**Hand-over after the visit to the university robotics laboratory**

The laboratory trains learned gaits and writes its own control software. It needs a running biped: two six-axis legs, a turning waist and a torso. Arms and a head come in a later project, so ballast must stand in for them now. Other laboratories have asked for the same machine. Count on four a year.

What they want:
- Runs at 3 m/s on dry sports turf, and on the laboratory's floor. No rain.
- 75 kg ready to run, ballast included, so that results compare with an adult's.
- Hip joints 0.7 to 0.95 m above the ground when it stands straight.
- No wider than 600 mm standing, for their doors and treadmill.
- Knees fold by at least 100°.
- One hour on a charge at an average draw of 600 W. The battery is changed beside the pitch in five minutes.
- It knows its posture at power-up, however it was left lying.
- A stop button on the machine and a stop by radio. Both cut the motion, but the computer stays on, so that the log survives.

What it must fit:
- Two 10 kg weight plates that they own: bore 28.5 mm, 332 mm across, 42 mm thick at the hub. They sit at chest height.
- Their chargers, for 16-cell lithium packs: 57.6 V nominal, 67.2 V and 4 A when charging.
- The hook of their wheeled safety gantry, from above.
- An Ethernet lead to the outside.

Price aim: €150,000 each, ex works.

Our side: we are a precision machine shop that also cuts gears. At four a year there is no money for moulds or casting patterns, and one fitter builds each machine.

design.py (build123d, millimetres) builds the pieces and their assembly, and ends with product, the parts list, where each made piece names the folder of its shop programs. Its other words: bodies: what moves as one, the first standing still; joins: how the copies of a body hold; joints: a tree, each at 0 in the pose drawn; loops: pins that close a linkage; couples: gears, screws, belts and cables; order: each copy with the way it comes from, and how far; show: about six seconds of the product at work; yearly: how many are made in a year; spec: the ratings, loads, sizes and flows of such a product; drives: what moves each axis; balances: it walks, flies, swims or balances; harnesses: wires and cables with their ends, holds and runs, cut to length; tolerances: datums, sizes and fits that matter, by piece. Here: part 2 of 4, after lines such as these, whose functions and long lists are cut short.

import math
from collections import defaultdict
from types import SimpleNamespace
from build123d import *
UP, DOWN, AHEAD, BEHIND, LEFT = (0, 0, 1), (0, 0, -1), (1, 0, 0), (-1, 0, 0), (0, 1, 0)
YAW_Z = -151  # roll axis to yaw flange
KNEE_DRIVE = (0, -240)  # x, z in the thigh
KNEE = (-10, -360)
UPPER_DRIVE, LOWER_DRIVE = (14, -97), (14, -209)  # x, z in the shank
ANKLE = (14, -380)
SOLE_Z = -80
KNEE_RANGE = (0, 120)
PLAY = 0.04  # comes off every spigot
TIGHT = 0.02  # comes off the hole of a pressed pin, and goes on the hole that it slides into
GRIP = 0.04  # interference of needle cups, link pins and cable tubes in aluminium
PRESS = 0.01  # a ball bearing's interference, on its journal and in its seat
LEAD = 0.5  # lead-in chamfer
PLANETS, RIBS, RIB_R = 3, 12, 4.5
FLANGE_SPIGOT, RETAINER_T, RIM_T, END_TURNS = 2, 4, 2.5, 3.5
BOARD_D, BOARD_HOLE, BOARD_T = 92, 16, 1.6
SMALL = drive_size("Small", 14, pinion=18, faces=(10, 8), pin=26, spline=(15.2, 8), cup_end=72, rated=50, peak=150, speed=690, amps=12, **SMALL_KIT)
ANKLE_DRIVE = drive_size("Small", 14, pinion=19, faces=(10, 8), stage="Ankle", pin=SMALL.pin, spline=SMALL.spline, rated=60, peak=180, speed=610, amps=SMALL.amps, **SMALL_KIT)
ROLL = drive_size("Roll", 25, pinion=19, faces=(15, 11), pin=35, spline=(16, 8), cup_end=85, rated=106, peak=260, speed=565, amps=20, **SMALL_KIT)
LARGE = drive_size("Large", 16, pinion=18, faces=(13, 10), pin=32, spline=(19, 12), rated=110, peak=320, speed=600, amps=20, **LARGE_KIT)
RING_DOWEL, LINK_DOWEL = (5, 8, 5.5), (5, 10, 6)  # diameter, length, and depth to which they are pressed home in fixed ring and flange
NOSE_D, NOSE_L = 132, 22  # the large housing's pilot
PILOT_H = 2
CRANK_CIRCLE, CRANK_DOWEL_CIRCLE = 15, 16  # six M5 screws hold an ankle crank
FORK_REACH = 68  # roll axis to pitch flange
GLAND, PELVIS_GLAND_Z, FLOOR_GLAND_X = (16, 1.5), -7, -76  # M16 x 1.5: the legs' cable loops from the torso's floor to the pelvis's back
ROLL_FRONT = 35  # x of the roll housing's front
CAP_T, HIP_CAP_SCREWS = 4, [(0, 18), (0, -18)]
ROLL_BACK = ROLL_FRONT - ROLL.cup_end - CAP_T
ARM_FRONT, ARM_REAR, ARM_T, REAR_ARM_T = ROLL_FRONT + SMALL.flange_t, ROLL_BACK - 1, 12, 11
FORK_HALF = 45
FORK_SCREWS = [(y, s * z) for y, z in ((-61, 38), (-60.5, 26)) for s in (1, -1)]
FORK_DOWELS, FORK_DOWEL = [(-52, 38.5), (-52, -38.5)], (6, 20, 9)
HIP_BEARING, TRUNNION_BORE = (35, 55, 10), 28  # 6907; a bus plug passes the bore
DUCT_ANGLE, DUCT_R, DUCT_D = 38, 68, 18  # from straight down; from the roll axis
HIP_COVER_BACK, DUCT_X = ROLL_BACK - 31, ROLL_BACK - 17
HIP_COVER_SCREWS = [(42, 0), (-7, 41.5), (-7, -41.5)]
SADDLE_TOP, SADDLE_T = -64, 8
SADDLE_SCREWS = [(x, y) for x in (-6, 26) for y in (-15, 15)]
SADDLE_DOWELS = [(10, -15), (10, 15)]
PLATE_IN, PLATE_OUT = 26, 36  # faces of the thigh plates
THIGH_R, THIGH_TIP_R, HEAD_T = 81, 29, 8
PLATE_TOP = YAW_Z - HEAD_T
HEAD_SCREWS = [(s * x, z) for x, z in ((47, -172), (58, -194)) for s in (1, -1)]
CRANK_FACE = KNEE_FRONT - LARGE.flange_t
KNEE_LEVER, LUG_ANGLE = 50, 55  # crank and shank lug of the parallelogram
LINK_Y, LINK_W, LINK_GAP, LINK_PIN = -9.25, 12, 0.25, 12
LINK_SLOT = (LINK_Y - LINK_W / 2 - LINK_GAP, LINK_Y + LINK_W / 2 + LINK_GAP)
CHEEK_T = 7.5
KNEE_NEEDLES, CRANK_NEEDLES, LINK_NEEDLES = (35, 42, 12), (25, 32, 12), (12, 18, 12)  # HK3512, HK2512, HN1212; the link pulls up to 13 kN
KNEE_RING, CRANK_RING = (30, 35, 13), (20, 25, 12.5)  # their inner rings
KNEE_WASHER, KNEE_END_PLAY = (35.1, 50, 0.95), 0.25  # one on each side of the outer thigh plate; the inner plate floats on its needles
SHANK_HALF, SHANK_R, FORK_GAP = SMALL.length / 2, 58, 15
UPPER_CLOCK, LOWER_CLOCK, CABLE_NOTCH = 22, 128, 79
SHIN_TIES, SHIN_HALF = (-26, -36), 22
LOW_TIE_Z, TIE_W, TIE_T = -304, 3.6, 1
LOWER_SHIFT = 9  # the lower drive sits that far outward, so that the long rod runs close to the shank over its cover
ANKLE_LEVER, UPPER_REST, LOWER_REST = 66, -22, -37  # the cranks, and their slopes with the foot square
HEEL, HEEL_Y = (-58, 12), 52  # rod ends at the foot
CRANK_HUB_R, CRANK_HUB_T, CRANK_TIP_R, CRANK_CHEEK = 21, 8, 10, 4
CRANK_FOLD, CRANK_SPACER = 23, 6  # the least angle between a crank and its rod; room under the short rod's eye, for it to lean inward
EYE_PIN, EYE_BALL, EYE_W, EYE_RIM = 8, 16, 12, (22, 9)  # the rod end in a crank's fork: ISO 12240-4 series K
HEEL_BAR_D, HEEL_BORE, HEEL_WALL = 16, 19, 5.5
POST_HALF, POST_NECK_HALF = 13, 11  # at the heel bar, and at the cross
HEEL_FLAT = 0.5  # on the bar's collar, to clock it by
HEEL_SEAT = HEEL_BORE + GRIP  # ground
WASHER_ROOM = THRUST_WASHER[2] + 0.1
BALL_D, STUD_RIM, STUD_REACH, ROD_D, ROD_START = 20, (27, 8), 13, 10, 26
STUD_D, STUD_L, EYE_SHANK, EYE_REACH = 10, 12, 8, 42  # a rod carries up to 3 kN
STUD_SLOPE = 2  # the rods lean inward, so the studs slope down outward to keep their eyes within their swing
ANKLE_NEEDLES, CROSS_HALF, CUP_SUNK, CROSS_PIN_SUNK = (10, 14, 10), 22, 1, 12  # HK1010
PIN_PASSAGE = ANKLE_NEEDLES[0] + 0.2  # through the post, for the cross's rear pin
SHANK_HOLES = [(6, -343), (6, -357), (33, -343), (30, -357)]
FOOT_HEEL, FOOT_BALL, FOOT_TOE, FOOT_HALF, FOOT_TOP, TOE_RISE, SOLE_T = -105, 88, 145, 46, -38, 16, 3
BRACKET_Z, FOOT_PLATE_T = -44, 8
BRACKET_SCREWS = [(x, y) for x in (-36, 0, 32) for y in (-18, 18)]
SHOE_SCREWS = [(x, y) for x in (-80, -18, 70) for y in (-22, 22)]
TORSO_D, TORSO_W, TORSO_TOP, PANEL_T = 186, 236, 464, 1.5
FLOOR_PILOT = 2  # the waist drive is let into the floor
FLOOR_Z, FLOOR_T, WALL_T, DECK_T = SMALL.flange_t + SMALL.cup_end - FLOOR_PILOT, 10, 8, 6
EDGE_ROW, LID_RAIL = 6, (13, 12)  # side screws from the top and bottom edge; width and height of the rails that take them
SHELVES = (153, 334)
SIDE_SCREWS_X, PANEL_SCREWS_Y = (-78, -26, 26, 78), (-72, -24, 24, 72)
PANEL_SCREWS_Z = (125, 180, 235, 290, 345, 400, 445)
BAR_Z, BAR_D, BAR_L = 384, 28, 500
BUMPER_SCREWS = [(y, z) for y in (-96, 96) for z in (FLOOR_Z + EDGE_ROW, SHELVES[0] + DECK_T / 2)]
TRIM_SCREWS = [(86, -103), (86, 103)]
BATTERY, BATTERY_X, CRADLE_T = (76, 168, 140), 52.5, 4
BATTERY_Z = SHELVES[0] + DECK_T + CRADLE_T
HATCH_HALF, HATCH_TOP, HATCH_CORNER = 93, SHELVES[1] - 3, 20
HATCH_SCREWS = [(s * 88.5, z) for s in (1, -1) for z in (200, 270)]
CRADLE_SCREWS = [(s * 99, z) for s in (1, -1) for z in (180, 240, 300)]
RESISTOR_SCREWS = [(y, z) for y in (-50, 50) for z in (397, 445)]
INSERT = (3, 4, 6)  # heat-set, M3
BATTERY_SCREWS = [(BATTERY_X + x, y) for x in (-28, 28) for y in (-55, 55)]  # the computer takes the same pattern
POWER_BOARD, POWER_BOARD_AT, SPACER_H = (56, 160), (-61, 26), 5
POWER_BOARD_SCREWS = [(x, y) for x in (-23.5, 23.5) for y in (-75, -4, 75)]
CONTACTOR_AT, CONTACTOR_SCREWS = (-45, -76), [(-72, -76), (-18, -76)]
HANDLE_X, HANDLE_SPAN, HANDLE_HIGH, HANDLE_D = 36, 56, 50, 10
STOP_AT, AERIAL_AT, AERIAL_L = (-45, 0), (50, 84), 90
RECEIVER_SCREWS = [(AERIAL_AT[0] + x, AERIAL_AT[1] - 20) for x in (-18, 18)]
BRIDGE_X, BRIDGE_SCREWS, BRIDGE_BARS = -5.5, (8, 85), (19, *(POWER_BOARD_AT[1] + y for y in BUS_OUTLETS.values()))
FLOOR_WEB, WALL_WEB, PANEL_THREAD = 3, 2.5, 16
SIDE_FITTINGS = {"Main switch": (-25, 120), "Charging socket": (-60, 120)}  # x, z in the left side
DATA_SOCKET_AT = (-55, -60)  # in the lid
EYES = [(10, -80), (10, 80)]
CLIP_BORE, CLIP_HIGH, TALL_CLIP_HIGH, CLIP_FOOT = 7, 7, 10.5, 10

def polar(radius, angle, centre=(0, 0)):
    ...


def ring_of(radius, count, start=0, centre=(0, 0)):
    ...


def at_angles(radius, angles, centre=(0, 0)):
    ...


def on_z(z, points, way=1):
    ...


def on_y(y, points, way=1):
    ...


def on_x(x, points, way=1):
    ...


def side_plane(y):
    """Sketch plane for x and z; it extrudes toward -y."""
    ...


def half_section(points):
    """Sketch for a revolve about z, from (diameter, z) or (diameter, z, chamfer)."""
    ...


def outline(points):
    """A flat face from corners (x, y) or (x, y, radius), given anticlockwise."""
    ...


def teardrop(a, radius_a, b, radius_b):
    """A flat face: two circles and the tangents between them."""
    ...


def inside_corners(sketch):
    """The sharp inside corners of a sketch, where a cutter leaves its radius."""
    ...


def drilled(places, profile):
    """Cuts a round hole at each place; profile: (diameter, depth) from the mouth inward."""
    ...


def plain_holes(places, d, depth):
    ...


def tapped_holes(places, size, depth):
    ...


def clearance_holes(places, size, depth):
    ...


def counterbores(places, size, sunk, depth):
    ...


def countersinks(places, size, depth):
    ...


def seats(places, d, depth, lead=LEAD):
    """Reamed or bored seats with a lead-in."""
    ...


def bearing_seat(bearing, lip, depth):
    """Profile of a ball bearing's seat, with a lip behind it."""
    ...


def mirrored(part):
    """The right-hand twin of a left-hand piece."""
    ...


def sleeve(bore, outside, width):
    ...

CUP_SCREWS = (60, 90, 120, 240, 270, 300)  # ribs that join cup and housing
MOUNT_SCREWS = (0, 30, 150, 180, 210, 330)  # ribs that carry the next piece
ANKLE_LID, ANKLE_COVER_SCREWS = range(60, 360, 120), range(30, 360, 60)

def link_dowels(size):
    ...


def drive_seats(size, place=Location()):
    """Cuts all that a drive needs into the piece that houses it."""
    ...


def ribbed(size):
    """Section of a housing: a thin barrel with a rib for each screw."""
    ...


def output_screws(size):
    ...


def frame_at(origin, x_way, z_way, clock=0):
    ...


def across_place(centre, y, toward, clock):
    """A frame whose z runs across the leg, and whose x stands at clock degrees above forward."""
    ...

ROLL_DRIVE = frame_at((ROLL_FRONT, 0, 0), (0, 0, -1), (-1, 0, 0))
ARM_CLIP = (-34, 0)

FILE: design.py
def make_hip_rear_arm():
    """Carries the roll drive's far end on a ball bearing"""
    back = ARM_REAR - REAR_ARM_T
    with BuildPart() as arm:
        with BuildSketch(Plane.YZ.offset(back)) as shape:
            add(outline([(-FORK_REACH, -FORK_HALF, 2), (-45, -FORK_HALF, 4), (-45, -24, 6), (0, -24), (0, 24), (-45, 24, 6), (-45, FORK_HALF, 4), (-FORK_REACH, FORK_HALF, 2)]))
            Circle(HIP_BEARING[1] / 2 + 5.5)
            fillet(inside_corners(shape), 8)
            with Locations((-FORK_REACH, 0)):
                SlotOverall(28, 11, mode=Mode.SUBTRACT)
        extrude(amount=REAR_ARM_T)
        drilled(on_x(ARM_REAR, [(0, 0)]), bearing_seat(HIP_BEARING, 2, REAR_ARM_T))
        clearance_holes(on_x(ARM_REAR, FORK_SCREWS), 5, REAR_ARM_T)
        plain_holes(on_x(ARM_REAR, FORK_DOWELS), FORK_DOWEL[0] + TIGHT, REAR_ARM_T)
        tapped_holes(on_x(ARM_REAR, [(ARM_CLIP[0], z) for z in (-CLIP_FOOT, CLIP_FOOT)]), 3, REAR_ARM_T)
    return arm.part


def make_roll_housing():
    """A longer small housing, with a foot for the saddle."""
    on_foot = lambda spots: [ROLL_DRIVE.inverse() * p for p in on_z(SADDLE_TOP, spots, -1)]
    with BuildPart() as housing:
        with BuildSketch() as section:
            add(ribbed(SMALL))
            add(outline([(40, -30.6), (47.6, -30.6), (-SADDLE_TOP, -22, 2), (-SADDLE_TOP, 22, 2), (47.6, 30.6), (40, 30.6)]))
        extrude(amount=ROLL.length)
        drive_seats(ROLL)
        tapped_holes(on_z(ROLL.length, at_angles(ROLL.rib_circle, CUP_SCREWS)), 4, 11)
        tapped_holes(on_foot(SADDLE_SCREWS), 6, 11.5)
        plain_holes(on_foot(SADDLE_DOWELS), 4 + TIGHT, 8)
    return housing.part


def make_trunnion_cap():
    """Closes the roll drive; the cable comes in through its hollow trunnion and goes on through a slot, and plugs pass both"""
    face, shoulder, journal = ROLL.cup_end, ROLL_FRONT - ARM_REAR, HIP_BEARING[0] + PRESS
    back, end, spigot = face + CAP_T, shoulder + HIP_BEARING[2], SMALL.stator[1] - 2 - PLAY
    with BuildPart() as cap:
        revolve(half_section([(TRUNNION_BORE, face - 1.5, 1), (spigot, face - 1.5, LEAD), (spigot, face), (115, face), (115, back, LEAD), (journal + 4.5, back),
                              (journal + 4.5, shoulder), (journal, shoulder), (journal, end, LEAD), (TRUNNION_BORE, end, 1)]))
        countersinks(on_z(back, at_angles(SMALL.rib_circle, MOUNT_SCREWS)), 4, CAP_T)
        with BuildSketch(Plane.XY.offset(back)):
            with Locations(*[Location(polar(37, angle), angle + 90) for angle in (DUCT_ANGLE, -DUCT_ANGLE)]):
                SlotOverall(29, 13)
        extrude(amount=-CAP_T - 1.5, mode=Mode.SUBTRACT)
        tapped_holes(on_z(back, HIP_COVER_SCREWS), 3, CAP_T + 1.5)
    return cap.part


def duct_point(x, reach):
    """In the plane of the hip's cable duct: along the roll axis, and away from it."""
    return (x, *polar(reach, DUCT_ANGLE - 90))


def hip_cover_screws(side=1):
    return [(side * abs(y), -x) for x, y in HIP_COVER_SCREWS[:2]]


def make_left_hip_cover():
    """Black cap on the back of the roll drive, with the duct that leads the cable round to the yaw drive."""
    front, back, radius, wall = ROLL_BACK, HIP_COVER_BACK, 48, 2
    with BuildLine() as way_round:
        Line(duct_point(DUCT_X, 44), duct_point(DUCT_X, DUCT_R - 18))
        TangentArc(duct_point(DUCT_X, DUCT_R - 18), duct_point(DUCT_X + 18, DUCT_R), tangent=duct_point(0, 1))
        Line(duct_point(DUCT_X + 18, DUCT_R), duct_point(4, DUCT_R))
    mouth = Plane(origin=duct_point(DUCT_X, 44), z_dir=duct_point(0, 1))
    _, y, z = duct_point(0, DUCT_R)
    with BuildPart() as cover:
        with BuildSketch():
            add(outline([(back, 0), (front, 0), (front, radius), (back, radius, 12)]))
        revolve(axis=Axis.X)
        with BuildSketch(mouth):
            Circle(DUCT_D / 2)
        sweep(path=way_round.wire())
        with BuildSketch(Plane.YZ.offset(-4)):  # hood over the saddle's slot
            with Locations((y, z)):
                Circle(DUCT_D / 2 + 0.6)
            add(outline([(y - 9, SADDLE_TOP + 0.3), (y + 9, SADDLE_TOP + 0.3), (y + 9, z), (y - 9, z)]))
        extrude(amount=28)
        with BuildSketch():
            add(outline([(back + wall, 0), (front, 0), (front, radius - wall), (back + wall, radius - wall, 12 - wall)]))
        revolve(axis=Axis.X, mode=Mode.SUBTRACT)
        with BuildSketch(mouth):
            Circle(DUCT_D / 2 - 1.5)
        sweep(path=way_round.wire(), mode=Mode.SUBTRACT)
        with BuildSketch(Plane.YZ.offset(-2)):
            with Locations((y, z)):
                Circle(DUCT_D / 2 - 1)
            add(outline([(y - 7.4, SADDLE_TOP), (y + 7.4, SADDLE_TOP), (y + 7.4, z), (y - 7.4, z)]))
        extrude(amount=24, mode=Mode.SUBTRACT)
        with BuildSketch(Plane((0, 0, 0), AHEAD, Vector(AHEAD).cross(Vector(duct_point(0, 1))))):  # the duct is slit, to go on over the cable
            add(outline([(DUCT_X, 40), (24, 40), (24, DUCT_R), (DUCT_X, DUCT_R, 17)]))
        extrude(amount=3.2, both=True, mode=Mode.SUBTRACT)
        with BuildSketch(Plane.YZ.offset(front)):  # the rear arm swings here
            Polygon((0, 0), *at_angles(80, (78, 150, 226)), align=None)
        extrude(amount=-23, mode=Mode.SUBTRACT)
        with BuildSketch(Plane.YZ.offset(front)):
            with Locations(*hip_cover_screws()):
                Circle(5)
        extrude(amount=back + 5.5 - front)
        counterbores(on_x(back, hip_cover_screws(), -1), 3, front - back - 5, front - back)
    return cover.part


def make_right_hip_cover():
    return mirrored(make_left_hip_cover())


def make_hip_saddle():
    """Lid of the yaw drive, under the roll housing's foot."""
    under, spigot = SADDLE_TOP - SADDLE_T, SMALL.stator[1] - 2 - PLAY
    with BuildPart() as saddle:
        revolve(half_section([(0, under - 1.5), (spigot, under - 1.5, LEAD), (spigot, under), (115, under), (115, SADDLE_TOP, LEAD), (0, SADDLE_TOP)]))
        with BuildSketch(Plane.XY.offset(SADDLE_TOP)):
            with Locations((0, 60), (0, -60)):
                Rectangle(100, 18)
            with Locations((10, 39), (10, -39)):
                SlotOverall(22, 10)
        extrude(amount=-SADDLE_T - 1.5, mode=Mode.SUBTRACT)
        clearance_holes(on_z(SADDLE_TOP, at_angles(SMALL.rib_circle, MOUNT_SCREWS)), 4, SADDLE_T)
        countersinks(on_z(under - 1.5, SADDLE_SCREWS, -1), 6, SADDLE_T + 1.5)
        plain_holes(on_z(SADDLE_TOP, SADDLE_DOWELS), 4 - TIGHT, SADDLE_T + 1.5)
    return saddle.part


# ================================================================ thigh and knee

def folded(spot):
    """Where a point of the shank lies in the thigh when the knee is fully bent."""
    return polar(math.hypot(*spot), math.degrees(math.atan2(spot[1], spot[0])) - KNEE_RANGE[1], KNEE)


def make_thigh_head():
    """Disc on the yaw flange, with two slotted pillars that space the thigh plates."""
    with BuildPart() as head:
        with BuildSketch(Plane.XY.offset(PLATE_TOP)):
            Circle(57)
        extrude(amount=HEAD_T)
        with BuildSketch(Plane.XZ):
            add(outline([(40, PLATE_TOP), (40, -184, 6), (58, -204, 3), (69, -200, 3), (54, -169, 8), (54, PLATE_TOP)]))
            mirror(about=Plane.YZ)
        extrude(amount=PLATE_IN, both=True)
        with BuildSketch(Plane.YZ):
            with Locations((0, -179), (0, -191)):
                SlotOverall(24, 7)
            with Locations((-6.5, -167), (6.5, -167)):
                Circle(3.5)
        extrude(amount=THIGH_R, both=True, mode=Mode.SUBTRACT)
        seats(on_z(YAW_Z, [(0, 0)]), SMALL.pilot_d, HEAD_T)
        countersinks(on_z(PLATE_TOP, output_screws(SMALL), -1), 5, HEAD_T)
        plain_holes(on_z(YAW_Z, link_dowels(SMALL)), LINK_DOWEL[0] + TIGHT, HEAD_T)
        for side in (1, -1):
            tapped_holes(on_y(side * PLATE_IN, HEAD_SCREWS, side), 5, 11)
            tapped_holes(on_z(YAW_Z, [(THIGH_NOTCH[0] - CLIP_FOOT, side * HEAD_CLIP_Y)]), 3, HEAD_T)
    return head.part


def thigh_outline():
    with BuildSketch(mode=Mode.PRIVATE) as shape:
        add(teardrop(KNEE_DRIVE, THIGH_R, KNEE, THIGH_TIP_R))
        add(outline([(-70, -201), (70, -201), (50, PLATE_TOP + 1), (-50, PLATE_TOP + 1)]))
        with Locations((0, PLATE_TOP)):
            Rectangle(200, 10, align=(Align.CENTER, Align.MIN), mode=Mode.SUBTRACT)
        with Locations(folded(UPPER_DRIVE)):  # the upper ankle drive nests here in a squat
            Circle(SMALL.retainer_d / 2 + 1.5, mode=Mode.SUBTRACT)
    return shape.sketch


def plate_seats(side, places):
    """A boss and a bore for each needle cup, and the screws into the head."""
    for centre, (_, outside, width) in places:
        with Locations(*on_y(side * PLATE_IN, [centre], side)):
            Cylinder(outside / 2 + 5, width, align=(Align.CENTER, Align.CENTER, Align.MIN))
        seats(on_y(side * PLATE_IN, [centre], -side), outside - GRIP, width)
    countersinks(on_y(side * PLATE_OUT, HEAD_SCREWS, side), 5, PLATE_OUT - PLATE_IN)


COVER_SCREW_R, OPEN_WELLS = 76, (45, 135, 195, 345)
OUTER_COVER_SCREWS, OUTER_COVER_HOLES = at_angles(COVER_SCREW_R, (*OPEN_WELLS, 255, 285), KNEE_DRIVE), [(-38, -347), (22, -347)]
INNER_COVER_SCREWS = [*at_angles(74, (10, 170), KNEE_DRIVE), (30, -326), (-30, -326)]
THIGH_NOTCH, HEAD_CLIP_Y = (-22, -164), 22  # the cable passes from the hip to the knee drive


def make_left_outer_thigh_plate():
    thick = PLATE_OUT - PLATE_IN
    with BuildPart() as plate:
        with BuildSketch(side_plane(PLATE_OUT)):
            add(thigh_outline())
            with Locations((THIGH_NOTCH[0], PLATE_TOP)):
                RectangleRounded(18, 22, 5.5, mode=Mode.SUBTRACT)
        extrude(amount=thick)
        seats(on_y(PLATE_OUT, [KNEE_DRIVE]), NOSE_D, thick)
        plate_seats(1, [(KNEE, KNEE_NEEDLES)])
        tapped_holes(on_y(PLATE_OUT, ring_of(LARGE.rib_circle, 6, 0, KNEE_DRIVE)), 5, thick)
        tapped_holes(on_y(PLATE_OUT, OUTER_COVER_SCREWS), 3, thick)
    return plate.part


def make_left_inner_thigh_plate():
    """Spoked; it carries the far end of the knee crank."""
    thick = PLATE_OUT - PLATE_IN
    with BuildPart() as plate:
        extrude(side_plane(-PLATE_IN) * thigh_outline(), thick)
        with BuildSketch(side_plane(-PLATE_IN)):
            with Locations(KNEE_DRIVE):
                with PolarLocations(0, 6):
                    add(outline([(26, -9, 5.5), (60, -28, 5.5), (67, 0, 40), (60, 28, 5.5), (26, 9, 5.5)]))
        extrude(amount=thick, mode=Mode.SUBTRACT)
        plate_seats(-1, [(KNEE, KNEE_NEEDLES), (KNEE_DRIVE, CRANK_NEEDLES)])
        tapped_holes(on_y(-PLATE_IN, INNER_COVER_SCREWS), 3, thick)
    return plate.part


def make_right_outer_thigh_plate():
    return mirrored(make_left_outer_thigh_plate())


def make_right_inner_thigh_plate():
    return mirrored(make_left_inner_thigh_plate())


# A cover's outline is its reach from the knee drive's axis at these angles above forward; each row gives it at one y.
COVER_ANGLES = (0, 25, 48, 62, 75, 90, 105, 118, 132, 155, 180, 205, 228, 245, 256, 266, 276, 287, 305, 332)
OUTER_COVER = [
    (36, (83, 83, 84, 89, 83, 80, 83, 89, 84, 83, 83, 84, 94, 119, 155, 168, 156, 121, 94, 83)),
    (50, (83, 83, 84, 88, 83, 80, 83, 88, 84, 83, 83, 84, 93, 117, 152, 165, 153, 119, 93, 83)),
    (62, (82, 82, 83, 85, 82, 80, 82, 85, 83, 82, 82, 83, 91, 112, 139, 150, 140, 114, 92, 82)),
    (73, (81, 81, 81, 82, 81, 80, 81, 82, 81, 81, 81, 82, 88, 103, 119, 125, 120, 105, 89, 81)),
    (82, (78, 78, 78, 79, 78, 78, 78, 79, 78, 78, 78, 79, 83, 91, 98, 101, 98, 92, 83, 78)),
    (88, (70, 70, 70, 70, 70, 70, 70, 70, 70, 70, 70, 71, 73, 77, 80, 81, 80, 77, 73, 70)),
]
INNER_COVER = [
    (-36, (82, 82, 84, 90, 83, 80, 83, 90, 84, 82, 82, 80, 78, 102, 148, 160, 154, 134, 99, 83)),
    (-46, (80, 80, 82, 88, 82, 79, 82, 88, 82, 80, 80, 78, 76, 99, 145, 157, 151, 131, 97, 81)),
    (-53, (73, 73, 75, 81, 76, 74, 76, 81, 75, 73, 73, 71, 69, 89, 135, 148, 142, 120, 88, 74)),
]


def cover_body(rows, wall=0):
    """A cover's skin, lofted through its rows; with a wall, the room inside it."""
    out, sections = math.copysign(1, rows[0][0]), []
    for k, (y, reaches) in enumerate(rows):
        y -= out * wall * (k == len(rows) - 1) + out * wall / 2 * (k in (0, len(rows) - 2))
        spots = [Vector(*polar(r, angle, KNEE_DRIVE)) for r, angle in zip(reaches, COVER_ANGLES)]
        along = [(b - a).normalized() for a, b in zip(spots[-1:] + spots[:-1], spots[1:] + spots[:1])]
        spots = [Vector(p.X - wall * t.Y, y, p.Y + wall * t.X) for p, t in zip(spots, along)]
        rim = [polar(r, angle) for r, angle in zip(rows[0][1], COVER_ANGLES)]
        steps = [math.dist(a, b) for a, b in zip(rim, rim[1:] + rim[:1])]
        sections.append(Wire([Edge.make_spline(spots, periodic=True, parameters=[sum(steps[:i]) for i in range(len(steps) + 1)])]))
    return Solid.make_loft(sections)


def thigh_cover(rows, screws):
    """A shell of 2 mm, with a sunk boss for each screw."""
    rim, crown = rows[0][0], rows[-1][0]
    out, skin = math.copysign(1, rim), cover_body(rows)
    with BuildPart(mode=Mode.PRIVATE) as room:
        add(cover_body(rows, 2))
        plain_holes(on_y(crown, screws, out), 11, abs(crown - rim) + 2)
    with BuildPart(mode=Mode.PRIVATE) as cover:
        add(skin)
        add(room.part, mode=Mode.SUBTRACT)
        counterbores(on_y(crown + out, screws, out), 3, abs(crown - rim) - 3, abs(crown - rim) + 2)
        with Locations((0, 0, PLATE_TOP - 0.3)):
            Box(200, 200, 10, align=(Align.CENTER, Align.CENTER, Align.MIN), mode=Mode.SUBTRACT)
    return cover.part


def vents(radius, pitch, width, middle_rows=9):
    """Rows of slots that fill a circle, parted by two bars."""
    with BuildSketch(mode=Mode.PRIVATE) as slots:
        rows = int(radius / pitch - 0.3)
        for k in range(-rows, rows + 1):
            half, bar = math.sqrt(radius ** 2 - (k * pitch) ** 2), radius / 3
            for a, b in ((-half, -bar - 1.2), (1.2 - bar, bar - 1.2), (bar + 1.2, half)):
                if b - a > 1.5 * width and (a * b > 0 or 2 * abs(k) < middle_rows):
                    with Locations(((a + b) / 2, k * pitch)):
                        SlotOverall(b - a, width)
    return slots.sketch


def make_left_outer_thigh_cover():
    with BuildPart() as cover:
        add(thigh_cover(OUTER_COVER, OUTER_COVER_SCREWS))
        extrude(side_plane(OUTER_COVER[-1][0] + 1) * Pos(*KNEE_DRIVE) * vents(43, 9, 4), 5, mode=Mode.SUBTRACT)
        plain_holes(on_y(OUTER_COVER[-1][0], OUTER_COVER_HOLES), 5, 30)
        with BuildSketch(side_plane(OUTER_COVER[-1][0])):  # where the skin comes close to a screw's well, the well opens outward
            for angle in OPEN_WELLS:
                with Locations(Location(polar(COVER_SCREW_R + 4, angle, KNEE_DRIVE), angle)):
                    SlotCenterToCenter(8, 7)
        extrude(amount=15, mode=Mode.SUBTRACT)
        with BuildSketch(Plane((0, 80, -166), AHEAD, (0, 1, 1))):  # two oval openings in the shoulder
            with Locations((-25, 0), (25, 0)):
                Ellipse(14, 8)
        extrude(amount=9, both=True, mode=Mode.SUBTRACT)
        with BuildSketch(side_plane(PLATE_OUT + 11)):  # the shank's cable and drive cover pass under the rim
            with Locations(folded(UPPER_DRIVE)):
                Circle(58)
            Polygon(KNEE, *at_angles(62, (138, 200, 260, 305), KNEE), align=None)
        extrude(amount=12, mode=Mode.SUBTRACT)
    return cover.part


def make_left_inner_thigh_cover():
    return thigh_cover(INNER_COVER, INNER_COVER_SCREWS)


def make_right_outer_thigh_cover():
    return mirrored(make_left_outer_thigh_cover())


def make_right_inner_thigh_cover():
    return mirrored(make_left_inner_thigh_cover())


def make_knee_crank():
    """Disc on the knee drive's flange, with hub and trunnion; z runs inward from the flange"""
    disc, hub, shoulder = CRANK_FACE - LINK_SLOT[1], CRANK_FACE - LINK_SLOT[0], CRANK_FACE + PLATE_IN
    journal, end = CRANK_RING[0] + TIGHT, shoulder + CRANK_RING[2] - 0.5
    with BuildPart() as crank:
        extrude(teardrop((0, 0), 43, (KNEE_LEVER, 0), 12), disc)
        revolve(half_section([(0, disc), (28, disc), (28, hub), (24.06, hub), (24.06, shoulder, LEAD), (journal, shoulder),
                              (journal, end, LEAD), (0, end)]))
        tapped_holes(on_z(end, [(0, 0)]), 8, 17)
        seats(on_z(0, [(0, 0)], -1), LARGE.pilot_d, PILOT_H + 1)
        countersinks(on_z(disc, output_screws(LARGE)), 6, disc)
        plain_holes(on_z(disc, link_dowels(LARGE)), LINK_DOWEL[0] + TIGHT, disc)
        seats(on_z(disc, [(KNEE_LEVER, 0)]), LINK_PIN - GRIP, disc)
    return crank.part


def make_crank_cheek():
    """Holds the crank pin's other end; its boss reaches to the crank bearing, which keeps it on"""
    boss = PLATE_IN + LINK_SLOT[0] - 0.5
    with BuildPart() as cheek:
        extrude(teardrop((0, 0), 19, (KNEE_LEVER, 0), 12), CHEEK_T)
        Cylinder(13.5, boss, align=(Align.CENTER, Align.CENTER, Align.MIN))
        seats(on_z(0, [(0, 0)], -1), 24, boss)
        seats(on_z(0, [(KNEE_LEVER, 0)], -1), LINK_PIN - GRIP, CHEEK_T)
    return cheek.part


LINK_L = math.dist(KNEE, KNEE_DRIVE)


def make_knee_link():
    """Bowed forward, to pass the knee's hub in a squat."""
    with BuildPart() as link:
        with BuildSketch() as shape:
            with BuildLine():
                near = ThreePointArc((0, 7), (LINK_L / 2, -2), (LINK_L, 7))
                far = ThreePointArc((LINK_L, -9), (LINK_L / 2, -20), (0, -9))
                Line(near @ 1, far @ 0)
                Line(far @ 1, near @ 0)
            make_face()
            with Locations((0, 0), (LINK_L, 0)):
                Circle(13)
            fillet(inside_corners(shape), 12)
        extrude(amount=LINK_W / 2, both=True)
        seats(on_z(LINK_W / 2, [(0, 0), (LINK_L, 0)]), LINK_NEEDLES[1] - GRIP, LINK_W)
    return link.part


KNEE_SPAN = SHANK_HALF + KNEE_RING[2]  # to the outer face of each inner ring
KNEE_HEAD = PLATE_IN + KNEE_NEEDLES[2] + KNEE_WASHER[2] + KNEE_END_PLAY  # to the underside of the shaft's head


def make_knee_shaft():
    """Its head and the cap clamp both inner rings against the shank; the head holds the outer thigh plate between two thrust washers"""
    d, step, head, end = KNEE_RING[0] - 0.01, KNEE_RING[1] - 0.1, KNEE_WASHER[1], 0.5 - KNEE_SPAN
    with BuildPart() as shaft:
        revolve(half_section([(6, end), (d, end, 1), (d, KNEE_SPAN), (step, KNEE_SPAN), (step, KNEE_HEAD), (head, KNEE_HEAD),
                              (head, KNEE_HEAD + 2, LEAD), (22, KNEE_HEAD + 2, LEAD), (22, end + 12), (6, end + 12)]))
    return shaft.part


def make_knee_shaft_cap():
    step, head = KNEE_RING[1] - 0.1, KNEE_NEEDLES[1] + 4
    with BuildPart() as cap:
        revolve(half_section([(0, 0), (step, 0), (step, 1), (head, 1), (head, 5, 1), (0, 5)]))
        countersinks(on_z(5, [(0, 0)]), 6, 5)
    return cap.part


# ================================================================ shank, ankle and foot

LUG = polar(KNEE_LEVER, LUG_ANGLE)
SHANK_WINDOW = (UPPER_DRIVE[0] + 53, (UPPER_DRIVE[1] + LOWER_DRIVE[1]) / 2)
SLOT_ANGLE = 115  # the link lies square to this when the knee is fully bent


def ankle_drive_places(side):
    """The upper drive's output faces inward, the lower one's outward."""
    return across_place(UPPER_DRIVE, -side * SHANK_HALF, side, UPPER_CLOCK), across_place(LOWER_DRIVE, side * (SHANK_HALF + LOWER_SHIFT), -side, LOWER_CLOCK)


def shank_outline():
    (x, z), rear, front = ANKLE, UPPER_DRIVE[0] - SHANK_R, UPPER_DRIVE[0] + SHANK_R
    return outline([(x - 15, z - 16, 14), (x + 13, z - 16, 14), (x + 41, -282, 200), (front, -222, 100), (front, -72, 56), (33, -28, 30),
                    (LUG[0] + 14, LUG[1] + 23, 12), (-27, 14, 26), (-27, -45, 60), (rear, -80, 50), (rear, -232, 56), (x - 11, -292, 40)])


def make_left_shank():
    """One piece from knee to ankle; it is the housing of both ankle drives."""
    z = ANKLE[1]
    with BuildPart() as shank:
        with BuildSketch(Plane.XZ):
            add(shank_outline())
            for way in (1, -1):
                with Locations(Location((UPPER_DRIVE[0], SHANK_WINDOW[1]), 90 - 90 * way)):
                    add(outline([(22, 0, 5.5), (53, -27, 5.5), (53, 27, 5.5)]), mode=Mode.SUBTRACT)
        extrude(amount=SHANK_HALF, both=True)
        with BuildSketch(side_plane(SHANK_HALF)):  # boss for the lower drive's output
            with Locations(LOWER_DRIVE):
                Circle(SMALL.retainer_d / 2)
        extrude(amount=-LOWER_SHIFT)
        with BuildSketch(side_plane(-SHANK_HALF)):  # recess for its cover, open to both windows
            with Locations(LOWER_DRIVE):
                Circle(SMALL.retainer_d / 2 + 0.1)
                with Locations(*at_angles(38, (49, 131))):
                    Circle(24)
        extrude(amount=-LOWER_SHIFT, mode=Mode.SUBTRACT)
        with BuildSketch(Plane.YZ):  # the ankle's fork, and the window above it
            add(outline([(-FORK_GAP, z - 20), (FORK_GAP, z - 20), (FORK_GAP, z + 73, 10), (-FORK_GAP, z + 73, 10)]))
            with Locations((0, z + 95)):
                RectangleRounded(40, 32, 10)
            with Locations((0, -31)):
                SlotOverall(38, 20)
        extrude(amount=80, both=True, mode=Mode.SUBTRACT)
        with BuildSketch(side_plane(LINK_SLOT[1])):  # slot for the knee link
            add(Rot(0, 0, SLOT_ANGLE - 90) * outline([(-50, 21), (70, 21), (70, 60), (-50, 60)]))
        extrude(amount=LINK_SLOT[1] - LINK_SLOT[0], mode=Mode.SUBTRACT)
        with BuildSketch(Plane(Rot(0, 90 - SLOT_ANGLE, 0) * Pos(0, 0, 9))):  # deeper under the link's eye
            with Locations((48, LINK_Y)):
                RectangleRounded(50, LINK_SLOT[1] - LINK_SLOT[0], 5.5)
        extrude(amount=12, mode=Mode.SUBTRACT)
        with BuildSketch(side_plane(SHANK_HALF)):  # the lug is narrower than the shank
            add(Rot(0, 0, SLOT_ANGLE - 90) * outline([(-50, 21), (70, 21), (70, 60), (-50, 60)]))
        extrude(amount=SHANK_HALF - 7, mode=Mode.SUBTRACT)
        for place in ankle_drive_places(1):
            drive_seats(SMALL, place)
            tapped_holes([place * p for p in on_z(SMALL.length, at_angles(SMALL.retainer_circle, [*ANKLE_LID, *ANKLE_COVER_SCREWS]))], 3, 9)
        seats(on_y(SHANK_HALF, [(0, 0)]), KNEE_RING[0], 2 * SHANK_HALF)
        seats(on_y(-SHANK_HALF, [LUG], -1), LINK_PIN - GRIP, 2 * SHANK_HALF)
        seats(on_y(SHANK_HALF, [ANKLE]), ANKLE_NEEDLES[1] - GRIP, 2 * SHANK_HALF)
        plain_holes(on_y(SHANK_HALF, [(24, z) for z in SHIN_TIES]), 6.6, 2 * SHANK_HALF)
        plain_holes(on_y(-SHANK_HALF, SHANK_HOLES, -1), 2.5, 4)
    return shank.part


def make_right_shank():
    return mirrored(make_left_shank())


# rows of the shin guard: z, x of its back and of its front
SHIN_GUARD = [(8, 44, 58), (-8, 46, 75), (-31, 52, 84), (-90, 62, 99), (-150, 64, 104), (-215, 62, 99), (-270, 48, 84), (-312, 38, 65), (-321, 35, 60)]


def make_shin_guard():
    """A bevelled, hollow pad that sits on the shank's front edge."""
    def pad(wall):
        rows = [(z, back - wall, front - wall, SHIN_HALF - wall) for z, back, front in (SHIN_GUARD[1:-1] if wall else SHIN_GUARD)]
        return Solid.make_loft([Wire.make_polygon([(a, -w, z), (b - 6, -w, z), (b, 6 - w, z), (b, w - 6, z), (b - 6, w, z), (a, w, z)]) for z, a, b, w in rows])

    with BuildPart() as guard:
        add(pad(0))
        add(pad(3), mode=Mode.SUBTRACT)
        extrude(Plane.XZ * shank_outline(), SHANK_HALF, both=True, mode=Mode.SUBTRACT)
    return guard.part


def tie_loop(back, edge, front):
    """A cable tie round the shin guard: from x = back, past the shank's front edge, to the guard's front."""
    with BuildPart() as tie:
        with BuildSketch() as inside:
            half = [(back, -SHANK_HALF), (edge, -SHANK_HALF), (front - 6, -SHIN_HALF), (front, 6 - SHIN_HALF)]
            loop = Polygon(*half, *[(x, -y) for x, y in reversed(half)], align=None)
            offset(amount=TIE_T - 0.1)
            add(loop, mode=Mode.SUBTRACT)
            with Locations((edge + 1, SHANK_HALF + 2)):
                Rectangle(6, 4)
        extrude(amount=TIE_W / 2, both=True)
    return tie.part


def make_upper_cable_tie():
    return tie_loop(26.7, 45, 85)


def make_lower_cable_tie():
    return tie_loop(2.2, 49, 69.3)


def cover_clip_place(side):
    """A clip under one of the cover's screws leads the cable into the notch beside it."""
    return Pos(0, side * SMALL.retainer_circle, SMALL.length + RIM_T + 2) * Rot(0, 0, side * (CABLE_NOTCH + 90)) * Pos(-CLIP_FOOT, 0, 0)


def make_ankle_drive_cover():
    """Vented dome over a driver board, with two notches for the cable."""
    rim, radius = SMALL.length + RIM_T, SMALL.retainer_d / 2 - 0.3
    with BuildPart() as cover:
        with BuildSketch(Plane.XZ):
            add(outline([(47.4, rim), (radius, rim), (radius, rim + 3), (46, rim + 11.8, 3), (24, rim + 14.6, 60), (0, rim + 14.6),
                         (0, rim + 13), (24, rim + 13, 60), (43.5, rim + 10.4), (47.4, rim + 7)]))
        revolve()
        extrude(Pos(0, 0, rim + 5) * vents(38, 8, 3.4, 7), 12, mode=Mode.SUBTRACT)
        with BuildSketch(Plane.XY.offset(rim + 1.8)):
            for angle in (CABLE_NOTCH, -CABLE_NOTCH):
                with Locations(Location(polar(47, angle), angle)):
                    SlotOverall(32, 8)
        extrude(amount=14, mode=Mode.SUBTRACT)
        with Locations(*[cover_clip_place(side) * Pos(CLIP_FOOT / 2, 0, 0) for side in (1, -1)]):
            Box(CLIP_FOOT + 12, 11, 12, align=(Align.CENTER, Align.CENTER, Align.MIN), mode=Mode.SUBTRACT)
        counterbores(on_z(rim + 12, at_angles(SMALL.retainer_circle, ANKLE_COVER_SCREWS)), 3, 10, 12)
    return cover.part


def crank_web():
    """The wedge that is left between the cheeks of a crank's fork; the rod folds down beside it."""
    apex = ANKLE_LEVER - (ROD_D / 2 + 0.3) / math.sin(math.radians(CRANK_FOLD))
    return [(apex, 0), *at_angles(ANKLE_LEVER, (180 - CRANK_FOLD, 180 + CRANK_FOLD), (apex, 0))]


def crank_slot(spacer):
    return CRANK_CHEEK - 0.05, CRANK_CHEEK + spacer + EYE_W + 0.05


def ankle_crank(spacer):
    """Teardrop crank with a forked tip; z runs away from the drive's flange."""
    top, (floor, roof) = 2 * CRANK_CHEEK + spacer + EYE_W, crank_slot(spacer)
    with BuildPart() as crank:
        extrude(teardrop((0, 0), CRANK_HUB_R, (ANKLE_LEVER, 0), CRANK_TIP_R), top)
        with BuildSketch(Plane.XY.offset(floor)):
            Rectangle(2 * ANKLE_LEVER, 3 * CRANK_HUB_R, align=(Align.MIN, Align.CENTER))
            add(outline(crank_web()), mode=Mode.SUBTRACT)
        extrude(amount=roof - floor, mode=Mode.SUBTRACT)
        with BuildSketch(Plane.XY.offset(CRANK_HUB_T)):  # the hub is low
            with Locations((CRANK_CIRCLE, 0)):
                Rectangle(50, 50, align=(Align.MAX, Align.CENTER))
            Circle(CRANK_HUB_R)
        extrude(amount=top, mode=Mode.SUBTRACT)
        extrude(Pos(0, 0, top) * teardrop((CRANK_CIRCLE, 0), 9, (38, 0), 3.5), -3, mode=Mode.SUBTRACT)  # two ribs run out to the tip
        seats(on_z(0, [(0, 0)], -1), SMALL.pilot_d, PILOT_H + 0.5)
        plain_holes(on_z(0, link_dowels(ANKLE_DRIVE), -1), LINK_DOWEL[0] + TIGHT, 5)
        counterbores(on_z(CRANK_HUB_T, ring_of(CRANK_CIRCLE, 6, 30)), 5, CRANK_HUB_T - 5, CRANK_HUB_T)
        seats(on_z(top, [(ANKLE_LEVER, 0)]), EYE_PIN - TIGHT, top, 0.3)
    return crank.part


UPPER_FLANGE_Y, LOWER_FLANGE_Y = (SHANK_HALF + SMALL.flange_t + shift for shift in (0, LOWER_SHIFT))
LONG_ROD_Y = -(UPPER_FLANGE_Y + CRANK_CHEEK + EYE_W / 2)  # rod ends at the cranks
SHORT_ROD_Y = LOWER_FLANGE_Y + CRANK_CHEEK + CRANK_SPACER + EYE_W / 2


def make_upper_ankle_crank():
    return ankle_crank(0)


def make_lower_ankle_crank():
    return ankle_crank(CRANK_SPACER)


def rod_span(drive, rest, y):
    """Between the balls of a rod."""
    x, z = polar(ANKLE_LEVER, rest, drive)
    return round(math.dist((x, abs(y), z), (ANKLE[0] + HEEL[0], HEEL_Y, ANKLE[1] + HEEL[1])))


LONG_ROD, SHORT_ROD = rod_span(UPPER_DRIVE, UPPER_REST, LONG_ROD_Y), rod_span(LOWER_DRIVE, LOWER_REST, SHORT_ROD_Y)
ROD_BORE, ROD_THREAD, ROD_CORE = 6, 20, (6.8, 25)  # the tap drill, and its depth


def ankle_rod(span):
    """Tube, tapped M8 at both ends: the crank's rod end is bonded in with thread lock, and the heel's sets the length and has a jam nut."""
    length = span - 2 * ROD_START
    with BuildPart() as rod:
        add(sleeve(ROD_BORE, ROD_D, length))
        ends = [*on_z(0, [(0, 0)], -1), *on_z(length, [(0, 0)])]
        plain_holes(ends, *ROD_CORE)
        tapped_holes(ends, EYE_SHANK, ROD_THREAD)
    return rod.part


def make_long_ankle_rod():
    return ankle_rod(LONG_ROD)


def make_short_ankle_rod():
    return ankle_rod(SHORT_ROD)


def make_rod_end_eye(ball, rim):
    """The eye's axis is z; its M8 shank runs along x."""
    outside, half = rim[0], rim[1] / 2
    with BuildPart() as eye:
        revolve(half_section([(0, -half), (outside, -half, 1.2), (outside, half, 1.2), (0, half)]))
        with BuildSketch(Plane.YZ.offset(ball / 2)):
            Circle(half - 0.5)
        extrude(amount=17 - ball / 2)
        with BuildSketch(Plane.YZ.offset(17)):
            Circle(EYE_SHANK / 2)
        extrude(amount=EYE_REACH - 17)
        Sphere(ball / 2 + 0.03, mode=Mode.SUBTRACT)
    return eye.part


def make_rod_end_ball():
    with BuildPart() as ball:
        Sphere(EYE_BALL / 2)
        Box(EYE_BALL + 1, EYE_BALL + 1, EYE_W, mode=Mode.INTERSECT)
        Cylinder((EYE_PIN + PRESS) / 2, EYE_W, mode=Mode.SUBTRACT)
    return ball.part

def make_rod_end_stud():
    with BuildPart() as stud:
        Sphere(BALL_D / 2)
        revolve(half_section([(0, 0), (STUD_D, 0), (STUD_D, STUD_REACH + STUD_L, 0.8), (0, STUD_REACH + STUD_L)]))
        with BuildSketch(Plane.XY.offset(STUD_REACH)):
            RegularPolygon(7, 6, major_radius=False)
        extrude(amount=-2.5)
    return stud.part


def hex_nut(d, across, high):
    with BuildPart() as nut:
        with BuildSketch():
            RegularPolygon(across / 2, 6, major_radius=False)
            Circle(d / 2, mode=Mode.SUBTRACT)
        extrude(amount=high)
    return nut.part


def make_ankle_cross():
    pin, half, wide = ANKLE_NEEDLES[0] - TIGHT, CROSS_HALF - WASHER_ROOM, FORK_GAP - WASHER_ROOM
    with BuildPart() as cross:
        with BuildSketch():
            add(outline([(sx * x, sy * y) for sx, sy, order in ((1, -1, 1), (1, 1, -1), (-1, 1, 1), (-1, -1, -1)) for x, y in ((10, wide), (half, 9))[::order]]))
        extrude(amount=9, both=True)
        seats(on_y(wide, [(0, 0)]), pin, 2 * FORK_GAP)
        seats([*on_x(half, [(0, 0)]), *on_x(-half, [(0, 0)], -1)], pin, CROSS_PIN_SUNK)
    return cross.part


def make_foot_bracket():
    """Two lugs for the ankle cross; the rear one rises into the post that holds the heel bar."""
    lug, base, eye = CROSS_HALF + CUP_SUNK + ANKLE_NEEDLES[2], BRACKET_Z + 7, HEEL_BORE / 2 + HEEL_WALL
    with BuildPart() as bracket:
        with BuildSketch(Plane.XY.offset(BRACKET_Z)):
            add(outline([(-44, -25, 6), (40, -25, 6), (40, 25, 6), (-44, 25, 6)]))
        extrude(amount=base - BRACKET_Z)
        with BuildSketch(Plane.YZ.offset(CROSS_HALF)):
            add(outline([(-12, base), (12, base), (12, 0), (-12, 0)]))
            Circle(12)
            with Locations((-29, -17), (29, -17)):  # waisted, to roll between the shank's cheeks
                Circle(20, mode=Mode.SUBTRACT)
        extrude(amount=lug - CROSS_HALF)
        with BuildSketch(Plane.XZ) as post:
            add(outline([(-44, base), (-CROSS_HALF, base), (-CROSS_HALF, 11, 3), (HEEL[0], 11), polar(eye, 220, HEEL), (-44, -24, 20)]))
            with Locations(HEEL):
                Circle(eye)
            fillet(inside_corners(post), 7.5)
        extrude(amount=POST_HALF, both=True)
        with BuildSketch(Plane.XY.offset(base)):  # narrower where it passes between the shank's cheeks
            for side in (1, -1):
                add(outline([(-44, side * POST_HALF), (-lug, side * POST_NECK_HALF, 20), (0, side * POST_NECK_HALF), (0, side * POST_HALF)][::side]))
        extrude(amount=60, mode=Mode.SUBTRACT)
        seats(on_x(lug, [(0, 0)]), ANKLE_NEEDLES[1] - GRIP, 2 * lug)  # the front seat guides the drift that presses the rear cup in
        plain_holes(on_x(-lug, [(0, 0)]), PIN_PASSAGE, 60)
        seats(on_y(POST_HALF, [HEEL]), HEEL_BORE, 2 * POST_HALF)
        clearance_holes(on_z(base, BRACKET_SCREWS), 5, base - BRACKET_Z)
    return bracket.part


HEEL_PLACE = frame_at((HEEL[0], 0, HEEL[1]), (0, 0, 1), (0, 1, 0))


def heel_ball(end):
    """A stud's ball, on the heel bar's axis; z runs along the stud into the bar."""
    return Pos(0, 0, end * HEEL_Y) * Rot(0, 90 + end * (90 - STUD_SLOPE), 0)


def make_heel_bar():
    """Pressed into the post up to its collar, with the flat on top, once the cross's rear pin is in; it tapers to both ends."""
    half, d, collar = HEEL_Y - STUD_REACH + 0.5, HEEL_BAR_D, HEEL_BORE + 3
    with BuildPart() as bar:
        revolve(half_section([(0, -half), (d, -half, 1), (d, -2 * POST_HALF), (HEEL_BORE - 0.5, -POST_HALF - 1), (HEEL_SEAT, -POST_HALF), (HEEL_SEAT, POST_HALF), (collar, POST_HALF),
                              (collar, POST_HALF + 1), (d, 2 * POST_HALF), (d, half, 1), (0, half)]))
        split(bisect_by=Plane.YZ.offset(collar / 2 - HEEL_FLAT), keep=Keep.BOTTOM)
        for end in (1, -1):
            face = heel_ball(end) * on_z(STUD_REACH, [(0, 0)], -1)[0]
            split(bisect_by=Plane(face), keep=Keep.BOTTOM)
            tapped_holes([face], STUD_D, STUD_L + 5)
    return bar.part


def foot_outline(inset, toe=FOOT_TOE):
    heel, toe, half = FOOT_HEEL + inset, toe - inset, FOOT_HALF - inset
    right = [(heel, 10 - half), (heel + 8, 2 - half), (FOOT_BALL - 10, -half), (toe - 8, 5 - half), (toe, 13 - half)]
    return outline([*right, *[(x, -y) for x, y in reversed(right)]])


def make_foot_plate():
    """The foot's backbone, sunk into the shoe."""
    with BuildPart() as plate:
        extrude(Pos(0, 0, BRACKET_Z) * foot_outline(12), -FOOT_PLATE_T)
        with BuildSketch(Plane.XY.offset(BRACKET_Z - FOOT_PLATE_T)):
            with Locations((101, 0)):
                RectangleRounded(46, 36, 6)
            with Locations((-66, 0)):
                RectangleRounded(40, 28, 6)
        extrude(amount=5, mode=Mode.SUBTRACT)
        tapped_holes(on_z(BRACKET_Z, BRACKET_SCREWS), 5, FOOT_PLATE_T)
        tapped_holes(on_z(BRACKET_Z, SHOE_SCREWS), 4, FOOT_PLATE_T)
    return plate.part


SHOE_BOTTOM = SOLE_Z + SOLE_T
TOE_PLACE = Pos(FOOT_BALL, 0, SHOE_BOTTOM) * Rot(0, -TOE_RISE, 0)


def make_shoe():
    """A faceted tray with a raised toe."""
    floor = BRACKET_Z - FOOT_PLATE_T
    with BuildPart() as shoe:
        loft([Pos(0, 0, z) * foot_outline(inset) for z, inset in ((SHOE_BOTTOM, 1), (SHOE_BOTTOM + 18, 0), (FOOT_TOP, 4))], ruled=True)
        split(bisect_by=Plane(TOE_PLACE), keep=Keep.TOP)
        loft([Pos(0, 0, z) * foot_outline(inset) for z, inset in ((floor, 11.6), (BRACKET_Z, 11.6), (FOOT_TOP, 7))], ruled=True, mode=Mode.SUBTRACT)
        with BuildSketch(Plane.XY.offset(floor)):  # cells
            with Locations(*[(x, y) for x in (-61, -37, 2, 26, 50) for y in (-22, 0, 22)], (74, 0), (-83, 0)):
                RectangleRounded(19, 18, 3)
        extrude(amount=SHOE_BOTTOM + 4 - floor, mode=Mode.SUBTRACT)
        counterbores(on_z(SHOE_BOTTOM, SHOE_SCREWS, -1), 4, floor - SHOE_BOTTOM - 5, floor - SHOE_BOTTOM)
    return shoe.part


def make_sole():
    with BuildPart() as sole:
        with BuildSketch():
            add(foot_outline(1))
            with Locations((FOOT_BALL, 0)):
                Rectangle(100, 100, align=(Align.MIN, Align.CENTER), mode=Mode.SUBTRACT)
            with Locations(*SHOE_SCREWS):
                Circle(4, mode=Mode.SUBTRACT)
        extrude(amount=SOLE_T)
    return sole.part


def make_toe_sole():
    with BuildPart() as sole:
        right = [(0.5, 2 - FOOT_HALF), (49, 6 - FOOT_HALF), (57, 14 - FOOT_HALF)]
        extrude(outline([*right, *[(x, -y) for x, y in reversed(right)]]), SOLE_T)
    return sole.part


def cable_clip(high):
    """A slit ring on a foot: its screw draws it shut on the cable, which runs along y"""
    with BuildPart() as clip:
        with BuildSketch(Plane.XZ):
            add(outline([(-5.5, 0), (CLIP_FOOT + 4, 0), (CLIP_FOOT + 4, high + 3), (5.5, high + 3), (5.5, high + 5.5, 1.9), (-5.5, high + 5.5, 4.9)]))
            with Locations((0, high)):
                Circle(CLIP_BORE / 2, mode=Mode.SUBTRACT)
                Rectangle(20, 0.6, align=(Align.MIN, Align.CENTER), mode=Mode.SUBTRACT)
        extrude(amount=3.5, both=True)
        clearance_holes(on_z(high + 3, [(CLIP_FOOT, 0)]), 3, high + 3)
    return clip.part


def make_cable_clip():
    return cable_clip(CLIP_HIGH)


def make_tall_cable_clip():
    return cable_clip(TALL_CLIP_HIGH)


# ================================================================ torso

INNER_HALF = TORSO_W / 2 - WALL_T
DECK_ROWS = (FLOOR_Z + EDGE_ROW, *(z + DECK_T / 2 for z in SHELVES), TORSO_TOP - EDGE_ROW)
PANEL_ROWS = [(y, z) for y in PANEL_SCREWS_Y for z in (*DECK_ROWS[1:3], TORSO_TOP - DECK_T / 2)]
PANEL_EDGE = (TORSO_W - WALL_T) / 2
GUARD_SCREWS, CORNER_SCREWS = ([(s * PANEL_EDGE, z) for s in (1, -1) for z in rows] for rows in (PANEL_SCREWS_Z[:4], PANEL_SCREWS_Z[4:]))
SIDE_SCREWS = [(x, z) for x in SIDE_SCREWS_X for z in DECK_ROWS]


def deck(thick, edge_screws, side_row=DECK_T / 2, end_row=DECK_T / 2):
    """A level plate between the torso's sides, tapped in its edges at those heights."""
    Box(TORSO_D, 2 * INNER_HALF, thick, align=(Align.CENTER, Align.CENTER, Align.MIN))
    for side in (1, -1):
        tapped_holes(on_y(side * INNER_HALF, [(x, side_row) for x in SIDE_SCREWS_X], side), 4, 11)
        tapped_holes(on_x(side * TORSO_D / 2, [(y, end_row) for y in edge_screws], side), 3, 9)


def make_torso_floor():
    with BuildPart() as floor:
        deck(FLOOR_T, (-96, 96), EDGE_ROW, EDGE_ROW)
        with BuildSketch(Plane.XY.offset(FLOOR_T)):
            with GridLocations(84, 156, 2, 2):
                RectangleRounded(70, 36, 10)
        extrude(amount=FLOOR_WEB - FLOOR_T, mode=Mode.SUBTRACT)
        plain_holes(on_z(FLOOR_T, [(0, 0)]), BOARD_D + 2, FLOOR_T)  # the waist's driver lifts out through it
        tapped_holes(on_z(FLOOR_T, [(FLOOR_GLAND_X, 0)]), GLAND[0], FLOOR_T)
        seats(on_z(0, [(0, 0)], -1), 2 * (SMALL.rib_circle + RIB_R) + 0.1, FLOOR_PILOT)
        clearance_holes(on_z(FLOOR_T, at_angles(SMALL.rib_circle, MOUNT_SCREWS)), 4, FLOOR_T)
    return floor.part


def make_torso_shelf():
    """The lower one carries battery, contactor and power board, the upper one the computer"""
    with BuildPart() as shelf:
        deck(DECK_T, (*PANEL_SCREWS_Y, -96, 96))
        with BuildSketch():
            with Locations((BATTERY_X, 0)):
                RectangleRounded(40, 180, 10)
            with Locations((POWER_BOARD_AT[0], POWER_BOARD_AT[1] - 8)):
                RectangleRounded(32, 130, 10)
            with Locations((-18, 28), (7, 28)):  # the tie bridge stands between these two
                RectangleRounded(19, 130, 9)
        extrude(amount=DECK_T, mode=Mode.SUBTRACT)
        clearance_holes(on_z(DECK_T, BATTERY_SCREWS), 4, DECK_T)
        tapped_holes(on_z(DECK_T, CONTACTOR_SCREWS), 4, DECK_T)
        tapped_holes(on_z(DECK_T, [(BRIDGE_X, y) for y in BRIDGE_SCREWS]), 3, DECK_T)
        tapped_holes([Pos(*POWER_BOARD_AT) * p for p in on_z(DECK_T, POWER_BOARD_SCREWS)], 3, DECK_T)
    return shelf.part


def make_tie_bridge():
    """A comb on each shelf: every cable that passes is tied to one of its headed bars"""
    first, last = BRIDGE_SCREWS
    with BuildPart() as bridge:
        extrude(outline([(-3, first - 4), (4, first - 4, 1), (4, last + 4, 1), (-3, last + 4)]), 3)
        with BuildSketch(Plane.YZ.offset(-3)):
            for size, z in (((4, 14), 10), ((9, 3), 16)):
                with Locations(*[(y, z) for y in BRIDGE_BARS]):
                    Rectangle(*size)
        extrude(amount=3)
        clearance_holes(on_z(3, [(0, y) for y in BRIDGE_SCREWS]), 3, 3)
    return bridge.part


def make_torso_lid():
    with BuildPart() as lid:
        with BuildSketch(Plane.XY.offset(DECK_T)):
            with GridLocations(0, 2 * INNER_HALF - LID_RAIL[0], 1, 2):
                Rectangle(TORSO_D, LID_RAIL[0])
        extrude(amount=-LID_RAIL[1])
        deck(DECK_T, PANEL_SCREWS_Y, DECK_T - EDGE_ROW)
        with BuildSketch():
            with Locations((-42, -60), (-42, 60)):
                RectangleRounded(72, 68, 10)
            with Locations((38, 0)):
                RectangleRounded(76, 38, 10)
        extrude(amount=DECK_T - WALL_WEB, mode=Mode.SUBTRACT)
        plain_holes(on_z(DECK_T, [DATA_SOCKET_AT]), PANEL_THREAD + 0.5, DECK_T)
        tapped_holes(on_z(DECK_T, TRIM_SCREWS), 3, LID_RAIL[1])
        plain_holes(on_z(DECK_T, [STOP_AT]), 22.5, DECK_T)  # IEC 60947-5-1, 22 mm
        plain_holes(on_z(DECK_T, [AERIAL_AT]), 11, DECK_T)
        clearance_holes(on_z(DECK_T, RECEIVER_SCREWS), 3, DECK_T)
        clearance_holes(on_z(DECK_T, [(HANDLE_X, s * HANDLE_SPAN / 2) for s in (1, -1)]), 4, DECK_T)
        clearance_holes(on_z(DECK_T, EYES), 8, DECK_T)
    return lid.part


def torso_side():
    """Pocketed from inside."""
    with BuildPart() as wall:
        with BuildSketch(side_plane(TORSO_W / 2)):
            add(outline([(-TORSO_D / 2, FLOOR_Z), (TORSO_D / 2, FLOOR_Z), (TORSO_D / 2, TORSO_TOP), (-TORSO_D / 2, TORSO_TOP)]))
            with Locations((-52, 222)):  # air slot
                SlotOverall(84, 11, rotation=90, mode=Mode.SUBTRACT)
        extrude(amount=WALL_T)
        with BuildSketch(side_plane(TORSO_W / 2 - WALL_WEB)):
            for z, high, x, wide in ((120, 52, 42, 76), (246, 162, 42, 76), (398, 102, 53, 54)):
                with Locations((-x, z), (x, z)):
                    RectangleRounded(wide, high, 10)
        extrude(amount=WALL_T, mode=Mode.SUBTRACT)
        seats(on_y(TORSO_W / 2, [(0, BAR_Z)]), BAR_D + 0.2, WALL_T)
        countersinks(on_y(TORSO_W / 2, SIDE_SCREWS), 4, WALL_T)
        tapped_holes(on_x(-TORSO_D / 2, [(PANEL_EDGE, z) for z in PANEL_SCREWS_Z], -1), 3, 8)
    return wall.part


def make_left_torso_side():
    with BuildPart() as wall:
        add(torso_side())
        plain_holes(on_y(TORSO_W / 2, SIDE_FITTINGS.values()), PANEL_THREAD + 0.5, WALL_WEB)
    return wall.part


def make_right_torso_side():
    return mirrored(torso_side())


# Panels and hatch are drawn flat, with y of the torso along x and its height along y.

def panel(screws):
    extrude(outline([(-TORSO_W / 2, FLOOR_Z, 2), (TORSO_W / 2, FLOOR_Z, 2), (TORSO_W / 2, TORSO_TOP, 2), (-TORSO_W / 2, TORSO_TOP, 2)]), PANEL_T)
    clearance_holes(on_z(PANEL_T, PANEL_ROWS + BUMPER_SCREWS + screws), 3, PANEL_T)


def hatch_outline(gap):
    half, sill, top = HATCH_HALF - gap, BATTERY_Z - 1 + gap, HATCH_TOP - gap
    right = [(half, sill, 3), (half, top - HATCH_CORNER, 3), (half - HATCH_CORNER, top, 3)]
    return outline([*right, *[(-y, *rest) for y, *rest in reversed(right)]])


def make_torso_panel():
    """The back."""
    with BuildPart() as back:
        panel(GUARD_SCREWS + CORNER_SCREWS)
    return back.part


def make_front_panel():
    with BuildPart() as front:
        panel(CRADLE_SCREWS + RESISTOR_SCREWS)
        extrude(hatch_outline(0), PANEL_T, mode=Mode.SUBTRACT)
    return front.part


def make_battery_hatch():
    """Lies flush in the front panel, on the cradle's flanges."""
    with BuildPart() as hatch:
        extrude(hatch_outline(0.4), PANEL_T)
        clearance_holes(on_z(PANEL_T, HATCH_SCREWS), 3, PANEL_T)
    return hatch.part


HATCH_PAD, HATCH_PADS = (14, 100, 3), [(-70, 235), (70, 235)]


def make_hatch_pad():
    """The hatch squeezes it by 0.5 against the battery."""
    with BuildPart() as pad:
        with BuildSketch():
            RectangleRounded(*HATCH_PAD[:2], 3)
        extrude(amount=HATCH_PAD[2])
    return pad.part


def make_battery_cradle():
    """The battery slides into it through the hatch; its two flanges take the screws of panel and hatch"""
    back, front, half, top = BATTERY_X - BATTERY[0] / 2, TORSO_D / 2, BATTERY[1] / 2 + 0.3, BATTERY_Z + BATTERY[2] + 0.3
    foot, wall, flange = BATTERY_Z - CRADLE_T, 3, 104
    with BuildPart() as cradle:
        with BuildSketch(Plane.XY.offset(foot)):
            right = [(back - wall, -half - wall, 2), (front - 8, -half - wall), (front - 8, -flange), (front, -flange)]
            add(outline([*right, *[(x, -y, *rest) for x, y, *rest in reversed(right)]]))
        extrude(amount=top + wall - foot)
        with BuildSketch(Plane.YZ.offset(back)):
            add(outline([(-half, BATTERY_Z), (half, BATTERY_Z), (half, top), (-half, top)]))
        extrude(amount=front - back, mode=Mode.SUBTRACT)
        with BuildSketch(Plane.YZ):  # open on top but for two lips, and a window in the back
            with Locations((0, top + wall)):
                Rectangle(2 * half - 24, 2 * wall)
            with Locations((0, (BATTERY_Z + top) / 2)):
                RectangleRounded(2 * half - 50, BATTERY[2] - 50, 12)
        extrude(amount=front, mode=Mode.SUBTRACT)
        countersinks(on_z(BATTERY_Z, BATTERY_SCREWS), 4, CRADLE_T)
        plain_holes(on_x(front, HATCH_SCREWS + CRADLE_SCREWS), INSERT[1], 8)
    return cradle.part


def make_top_trim():
    """Black strip along the chest's top edge, with a pad over each corner."""
    face, half = TORSO_D / 2 + PANEL_T + 0.3, TORSO_W / 2 + 0.4
    with BuildPart() as trim:
        with BuildSketch(Plane.YZ.offset(face + 3)):
            right = [(88, TORSO_TOP), (88, TORSO_TOP - 7, 2), (half + 3, TORSO_TOP - 7, 2), (half + 3, TORSO_TOP + 8, 4), (90, TORSO_TOP + 8, 3), (86, TORSO_TOP + 3)]
            add(outline([*right, *[(-y, *rest) for y, *rest in reversed(right)]]))
        extrude(amount=-17)
        with Locations((face, 0, TORSO_TOP)):
            Box(30, 2 * half, 10, align=(Align.MAX, Align.CENTER, Align.MAX), mode=Mode.SUBTRACT)
        counterbores(on_z(TORSO_TOP + 8, TRIM_SCREWS), 3, 3, 8)
    return trim.part


GUARD_T = 7


def make_edge_guard():
    """Black rail on each rear corner, under the back panel's screws; drawn flat, like the panel."""
    low, high = FLOOR_Z + 2, PANEL_SCREWS_Z[3] + 12
    with BuildPart() as guard:
        extrude(outline([(-6, low, 3), (6, low, 3), (6, high, 3), (-6, high, 3)]), GUARD_T)
        chamfer(guard.edges().group_by(Axis.Z)[-1], 1)
        counterbores(on_z(GUARD_T, [(0, z) for z in PANEL_SCREWS_Z[:4]]), 3, GUARD_T - 4, GUARD_T)
    return guard.part


BUMPER_T = 8
